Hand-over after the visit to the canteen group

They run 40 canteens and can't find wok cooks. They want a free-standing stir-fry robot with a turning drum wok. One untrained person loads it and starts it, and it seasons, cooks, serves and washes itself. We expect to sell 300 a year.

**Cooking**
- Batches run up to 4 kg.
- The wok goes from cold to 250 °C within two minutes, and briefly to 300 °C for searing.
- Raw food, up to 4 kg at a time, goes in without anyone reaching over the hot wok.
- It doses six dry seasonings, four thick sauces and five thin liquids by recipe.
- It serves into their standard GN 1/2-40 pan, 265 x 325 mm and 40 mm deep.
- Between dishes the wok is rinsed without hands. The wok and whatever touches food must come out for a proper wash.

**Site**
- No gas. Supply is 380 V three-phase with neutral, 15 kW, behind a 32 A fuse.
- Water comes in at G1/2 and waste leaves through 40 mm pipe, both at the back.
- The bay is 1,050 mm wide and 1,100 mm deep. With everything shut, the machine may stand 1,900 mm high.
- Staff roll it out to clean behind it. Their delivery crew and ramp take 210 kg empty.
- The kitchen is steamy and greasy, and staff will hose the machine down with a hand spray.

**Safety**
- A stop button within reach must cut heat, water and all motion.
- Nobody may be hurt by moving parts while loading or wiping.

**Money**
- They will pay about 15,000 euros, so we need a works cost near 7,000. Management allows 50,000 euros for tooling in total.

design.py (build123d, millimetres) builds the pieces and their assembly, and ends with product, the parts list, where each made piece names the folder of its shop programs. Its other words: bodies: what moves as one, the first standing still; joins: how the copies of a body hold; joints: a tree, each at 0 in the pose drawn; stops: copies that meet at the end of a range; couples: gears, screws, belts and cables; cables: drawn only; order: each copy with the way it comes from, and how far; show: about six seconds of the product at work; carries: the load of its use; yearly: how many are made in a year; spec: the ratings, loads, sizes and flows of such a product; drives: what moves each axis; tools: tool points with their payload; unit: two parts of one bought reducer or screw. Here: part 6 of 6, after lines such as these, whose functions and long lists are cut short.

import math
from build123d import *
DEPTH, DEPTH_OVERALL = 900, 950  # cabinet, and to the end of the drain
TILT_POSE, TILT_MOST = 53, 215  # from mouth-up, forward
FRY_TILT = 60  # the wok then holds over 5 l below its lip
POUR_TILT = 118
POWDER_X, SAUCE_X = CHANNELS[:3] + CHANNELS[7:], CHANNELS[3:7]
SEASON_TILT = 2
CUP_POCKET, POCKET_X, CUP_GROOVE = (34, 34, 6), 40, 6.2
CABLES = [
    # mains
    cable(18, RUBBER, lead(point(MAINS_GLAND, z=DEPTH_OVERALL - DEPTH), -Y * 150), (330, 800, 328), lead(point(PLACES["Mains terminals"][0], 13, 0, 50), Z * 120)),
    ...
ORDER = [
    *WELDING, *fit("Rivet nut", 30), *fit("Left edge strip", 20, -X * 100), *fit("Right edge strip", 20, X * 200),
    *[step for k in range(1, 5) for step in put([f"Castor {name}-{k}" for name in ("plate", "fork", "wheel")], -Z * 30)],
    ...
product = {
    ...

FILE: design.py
    # Rails
    #   380 V 3~, 23 A, and up to 27 A on the phase that feeds the supplies: mains cord (18), terminals, main switch, C32 breaker, filter, heat contactor, induction generator; all 6 mm2 (14).
    #   Earth (4): from the terminals to a screw of its own on the power tray, on the welded frame and in the drum.
    #   220 V, 6 A: from the filter in 6 mm2 (9) to the control breaker; to the logic supply and the motor supply (5).
    #   The controller holds the heat back by what these two draw, down to 13.7 kW, so that the whole machine keeps to 15 kW.
    #   48 V, 20 A: motor supply; in 2.5 mm2 (8) to the motor contactor, and from one pole each to the tilt servo (7) and the spin and stirrer drivers (6).
    #   24 V, 10 A: logic supply; to the controller (5), the safety relay (4) and, through the dosing relay, both dosing boards, the pump relay and the feeder driver (5).
    #   5 V, 0.1 A: a regulator on each board.
    # Loads and sensors, with their cables' diameters; all that pass a trunnion are rated for a twist of 180 degrees a metre
    #   Tilt servo, brake and encoder: built-in safety driver; power (7) and RS-485 (4) in the right column.
    #   Beyond 95 degrees, where the rim nears the pilasters and the drain plate, it runs only while two contacts of the start button (4) are held,
    #   and at 30 degrees a second at most. It stops and backs off when the torque leaves the drum's own by 35 N m, 100 N at the rim.
    #   Spin and stirrer motors with Hall sensors: a 10 A driver each, hybrid cables (6) through the drive trunnion.
    #   Tip motor with encoder and limit switches: feeder driver 6 A, hybrid cable (5) through the top of the right column.
    #   The bin passes 130 degrees only while the drum stands at 40 or less, where the mouth ring is clear of it.
    #   Floor coil, and wall coils in series: induction generator, 45 A; each zone has two 10 mm2 litz leads (7) and a thermistor cable (3) through the idle trunnion.
    #   Drum fan and both pyrometers: controller output 1 and inputs 1 and 2 (3), through the drive trunnion. Column fan: output 3 (3).
    #   RS-485 (4): at the boards its leads end in JST PH plugs, which fit none of the XH and VH sockets that carry 24 V.
    #   Touchscreen (5): controller's screen socket. Antenna and the start button's third contact (3): touchscreen.
    #   Six auger motors, four sauce pumps, purge fan, home and window sensors (3) and the shuttle stepper (4): dosing board in the head, fed through the right post.
    #   The open window stands in the bin's way: bin and shuttle move only while the window sensor, on that board's input 2, sees it shut.
    #   Five liquid pumps, both water valves, flow meter, two cabinet fans, pump relay and both tilt limit sensors (3): dosing board in the cabinet.
    #   The pump relay switches the booster pump (5). Each dosing output is an H-bridge: every dosing pump ends a dose with a turn backward, so that nothing drips.
    #   Stop button (5), both heat limiters and the thermal cut-out (3): safety relay, which drops both contactors and the dosing relay (3), so that heat,
    #   water, every motor and every pump stop and the brake closes. It reports to controller input 3 (4) and is reset by output 2 (3).
    "cables": CABLES,
    # Every screw and nut on the drum, stirrer and feeder is set with heat-resistant, food-grade thread locker;
    # but not the stirrer cap, which comes off for cleaning, and the wok's screws.
    "order": ORDER,
    "show": [
        {"move": {"tilt": SEASON_TILT - TILT_POSE, "shuttle": POWDER_X[2] + POCKET_X, "spin": -180}, "seconds": 1.8},
        {"move": {"auger 3": -360, "spin": -300}, "seconds": 1},
        {"move": {"shuttle": POCKET_X, "spin": -480}, "seconds": 1.8},
        {"move": {"tilt": 40 - TILT_POSE, "shuttle": 0, "tip": 50, "spin": -600}, "seconds": 1.2},
        {"move": {"tip": 130, "spin": -780, "stir": 180}, "seconds": 1.5},
        {"move": {"tip": 0, "tilt": FRY_TILT - TILT_POSE, "spin": -1440, "stir": 720}, "seconds": 2.3},
        {"move": {"spin": -1980, "stir": 1260}, "seconds": 1.5, "steady": True},
        {"move": {"tilt": POUR_TILT - TILT_POSE, "spin": -2160, "stir": 1440}, "seconds": 2},
        {"move": {"tilt": 210 - TILT_POSE, "spin": -2520}, "seconds": 3.2},
        {"move": {"tilt": 0}, "seconds": 5.3},
    ],
    "spec": {"size": [923, DEPTH_OVERALL, 1708], "grams": 190000, "volts": 380, "watts": 15000, "hot": {"Wok-1": 300}},
}
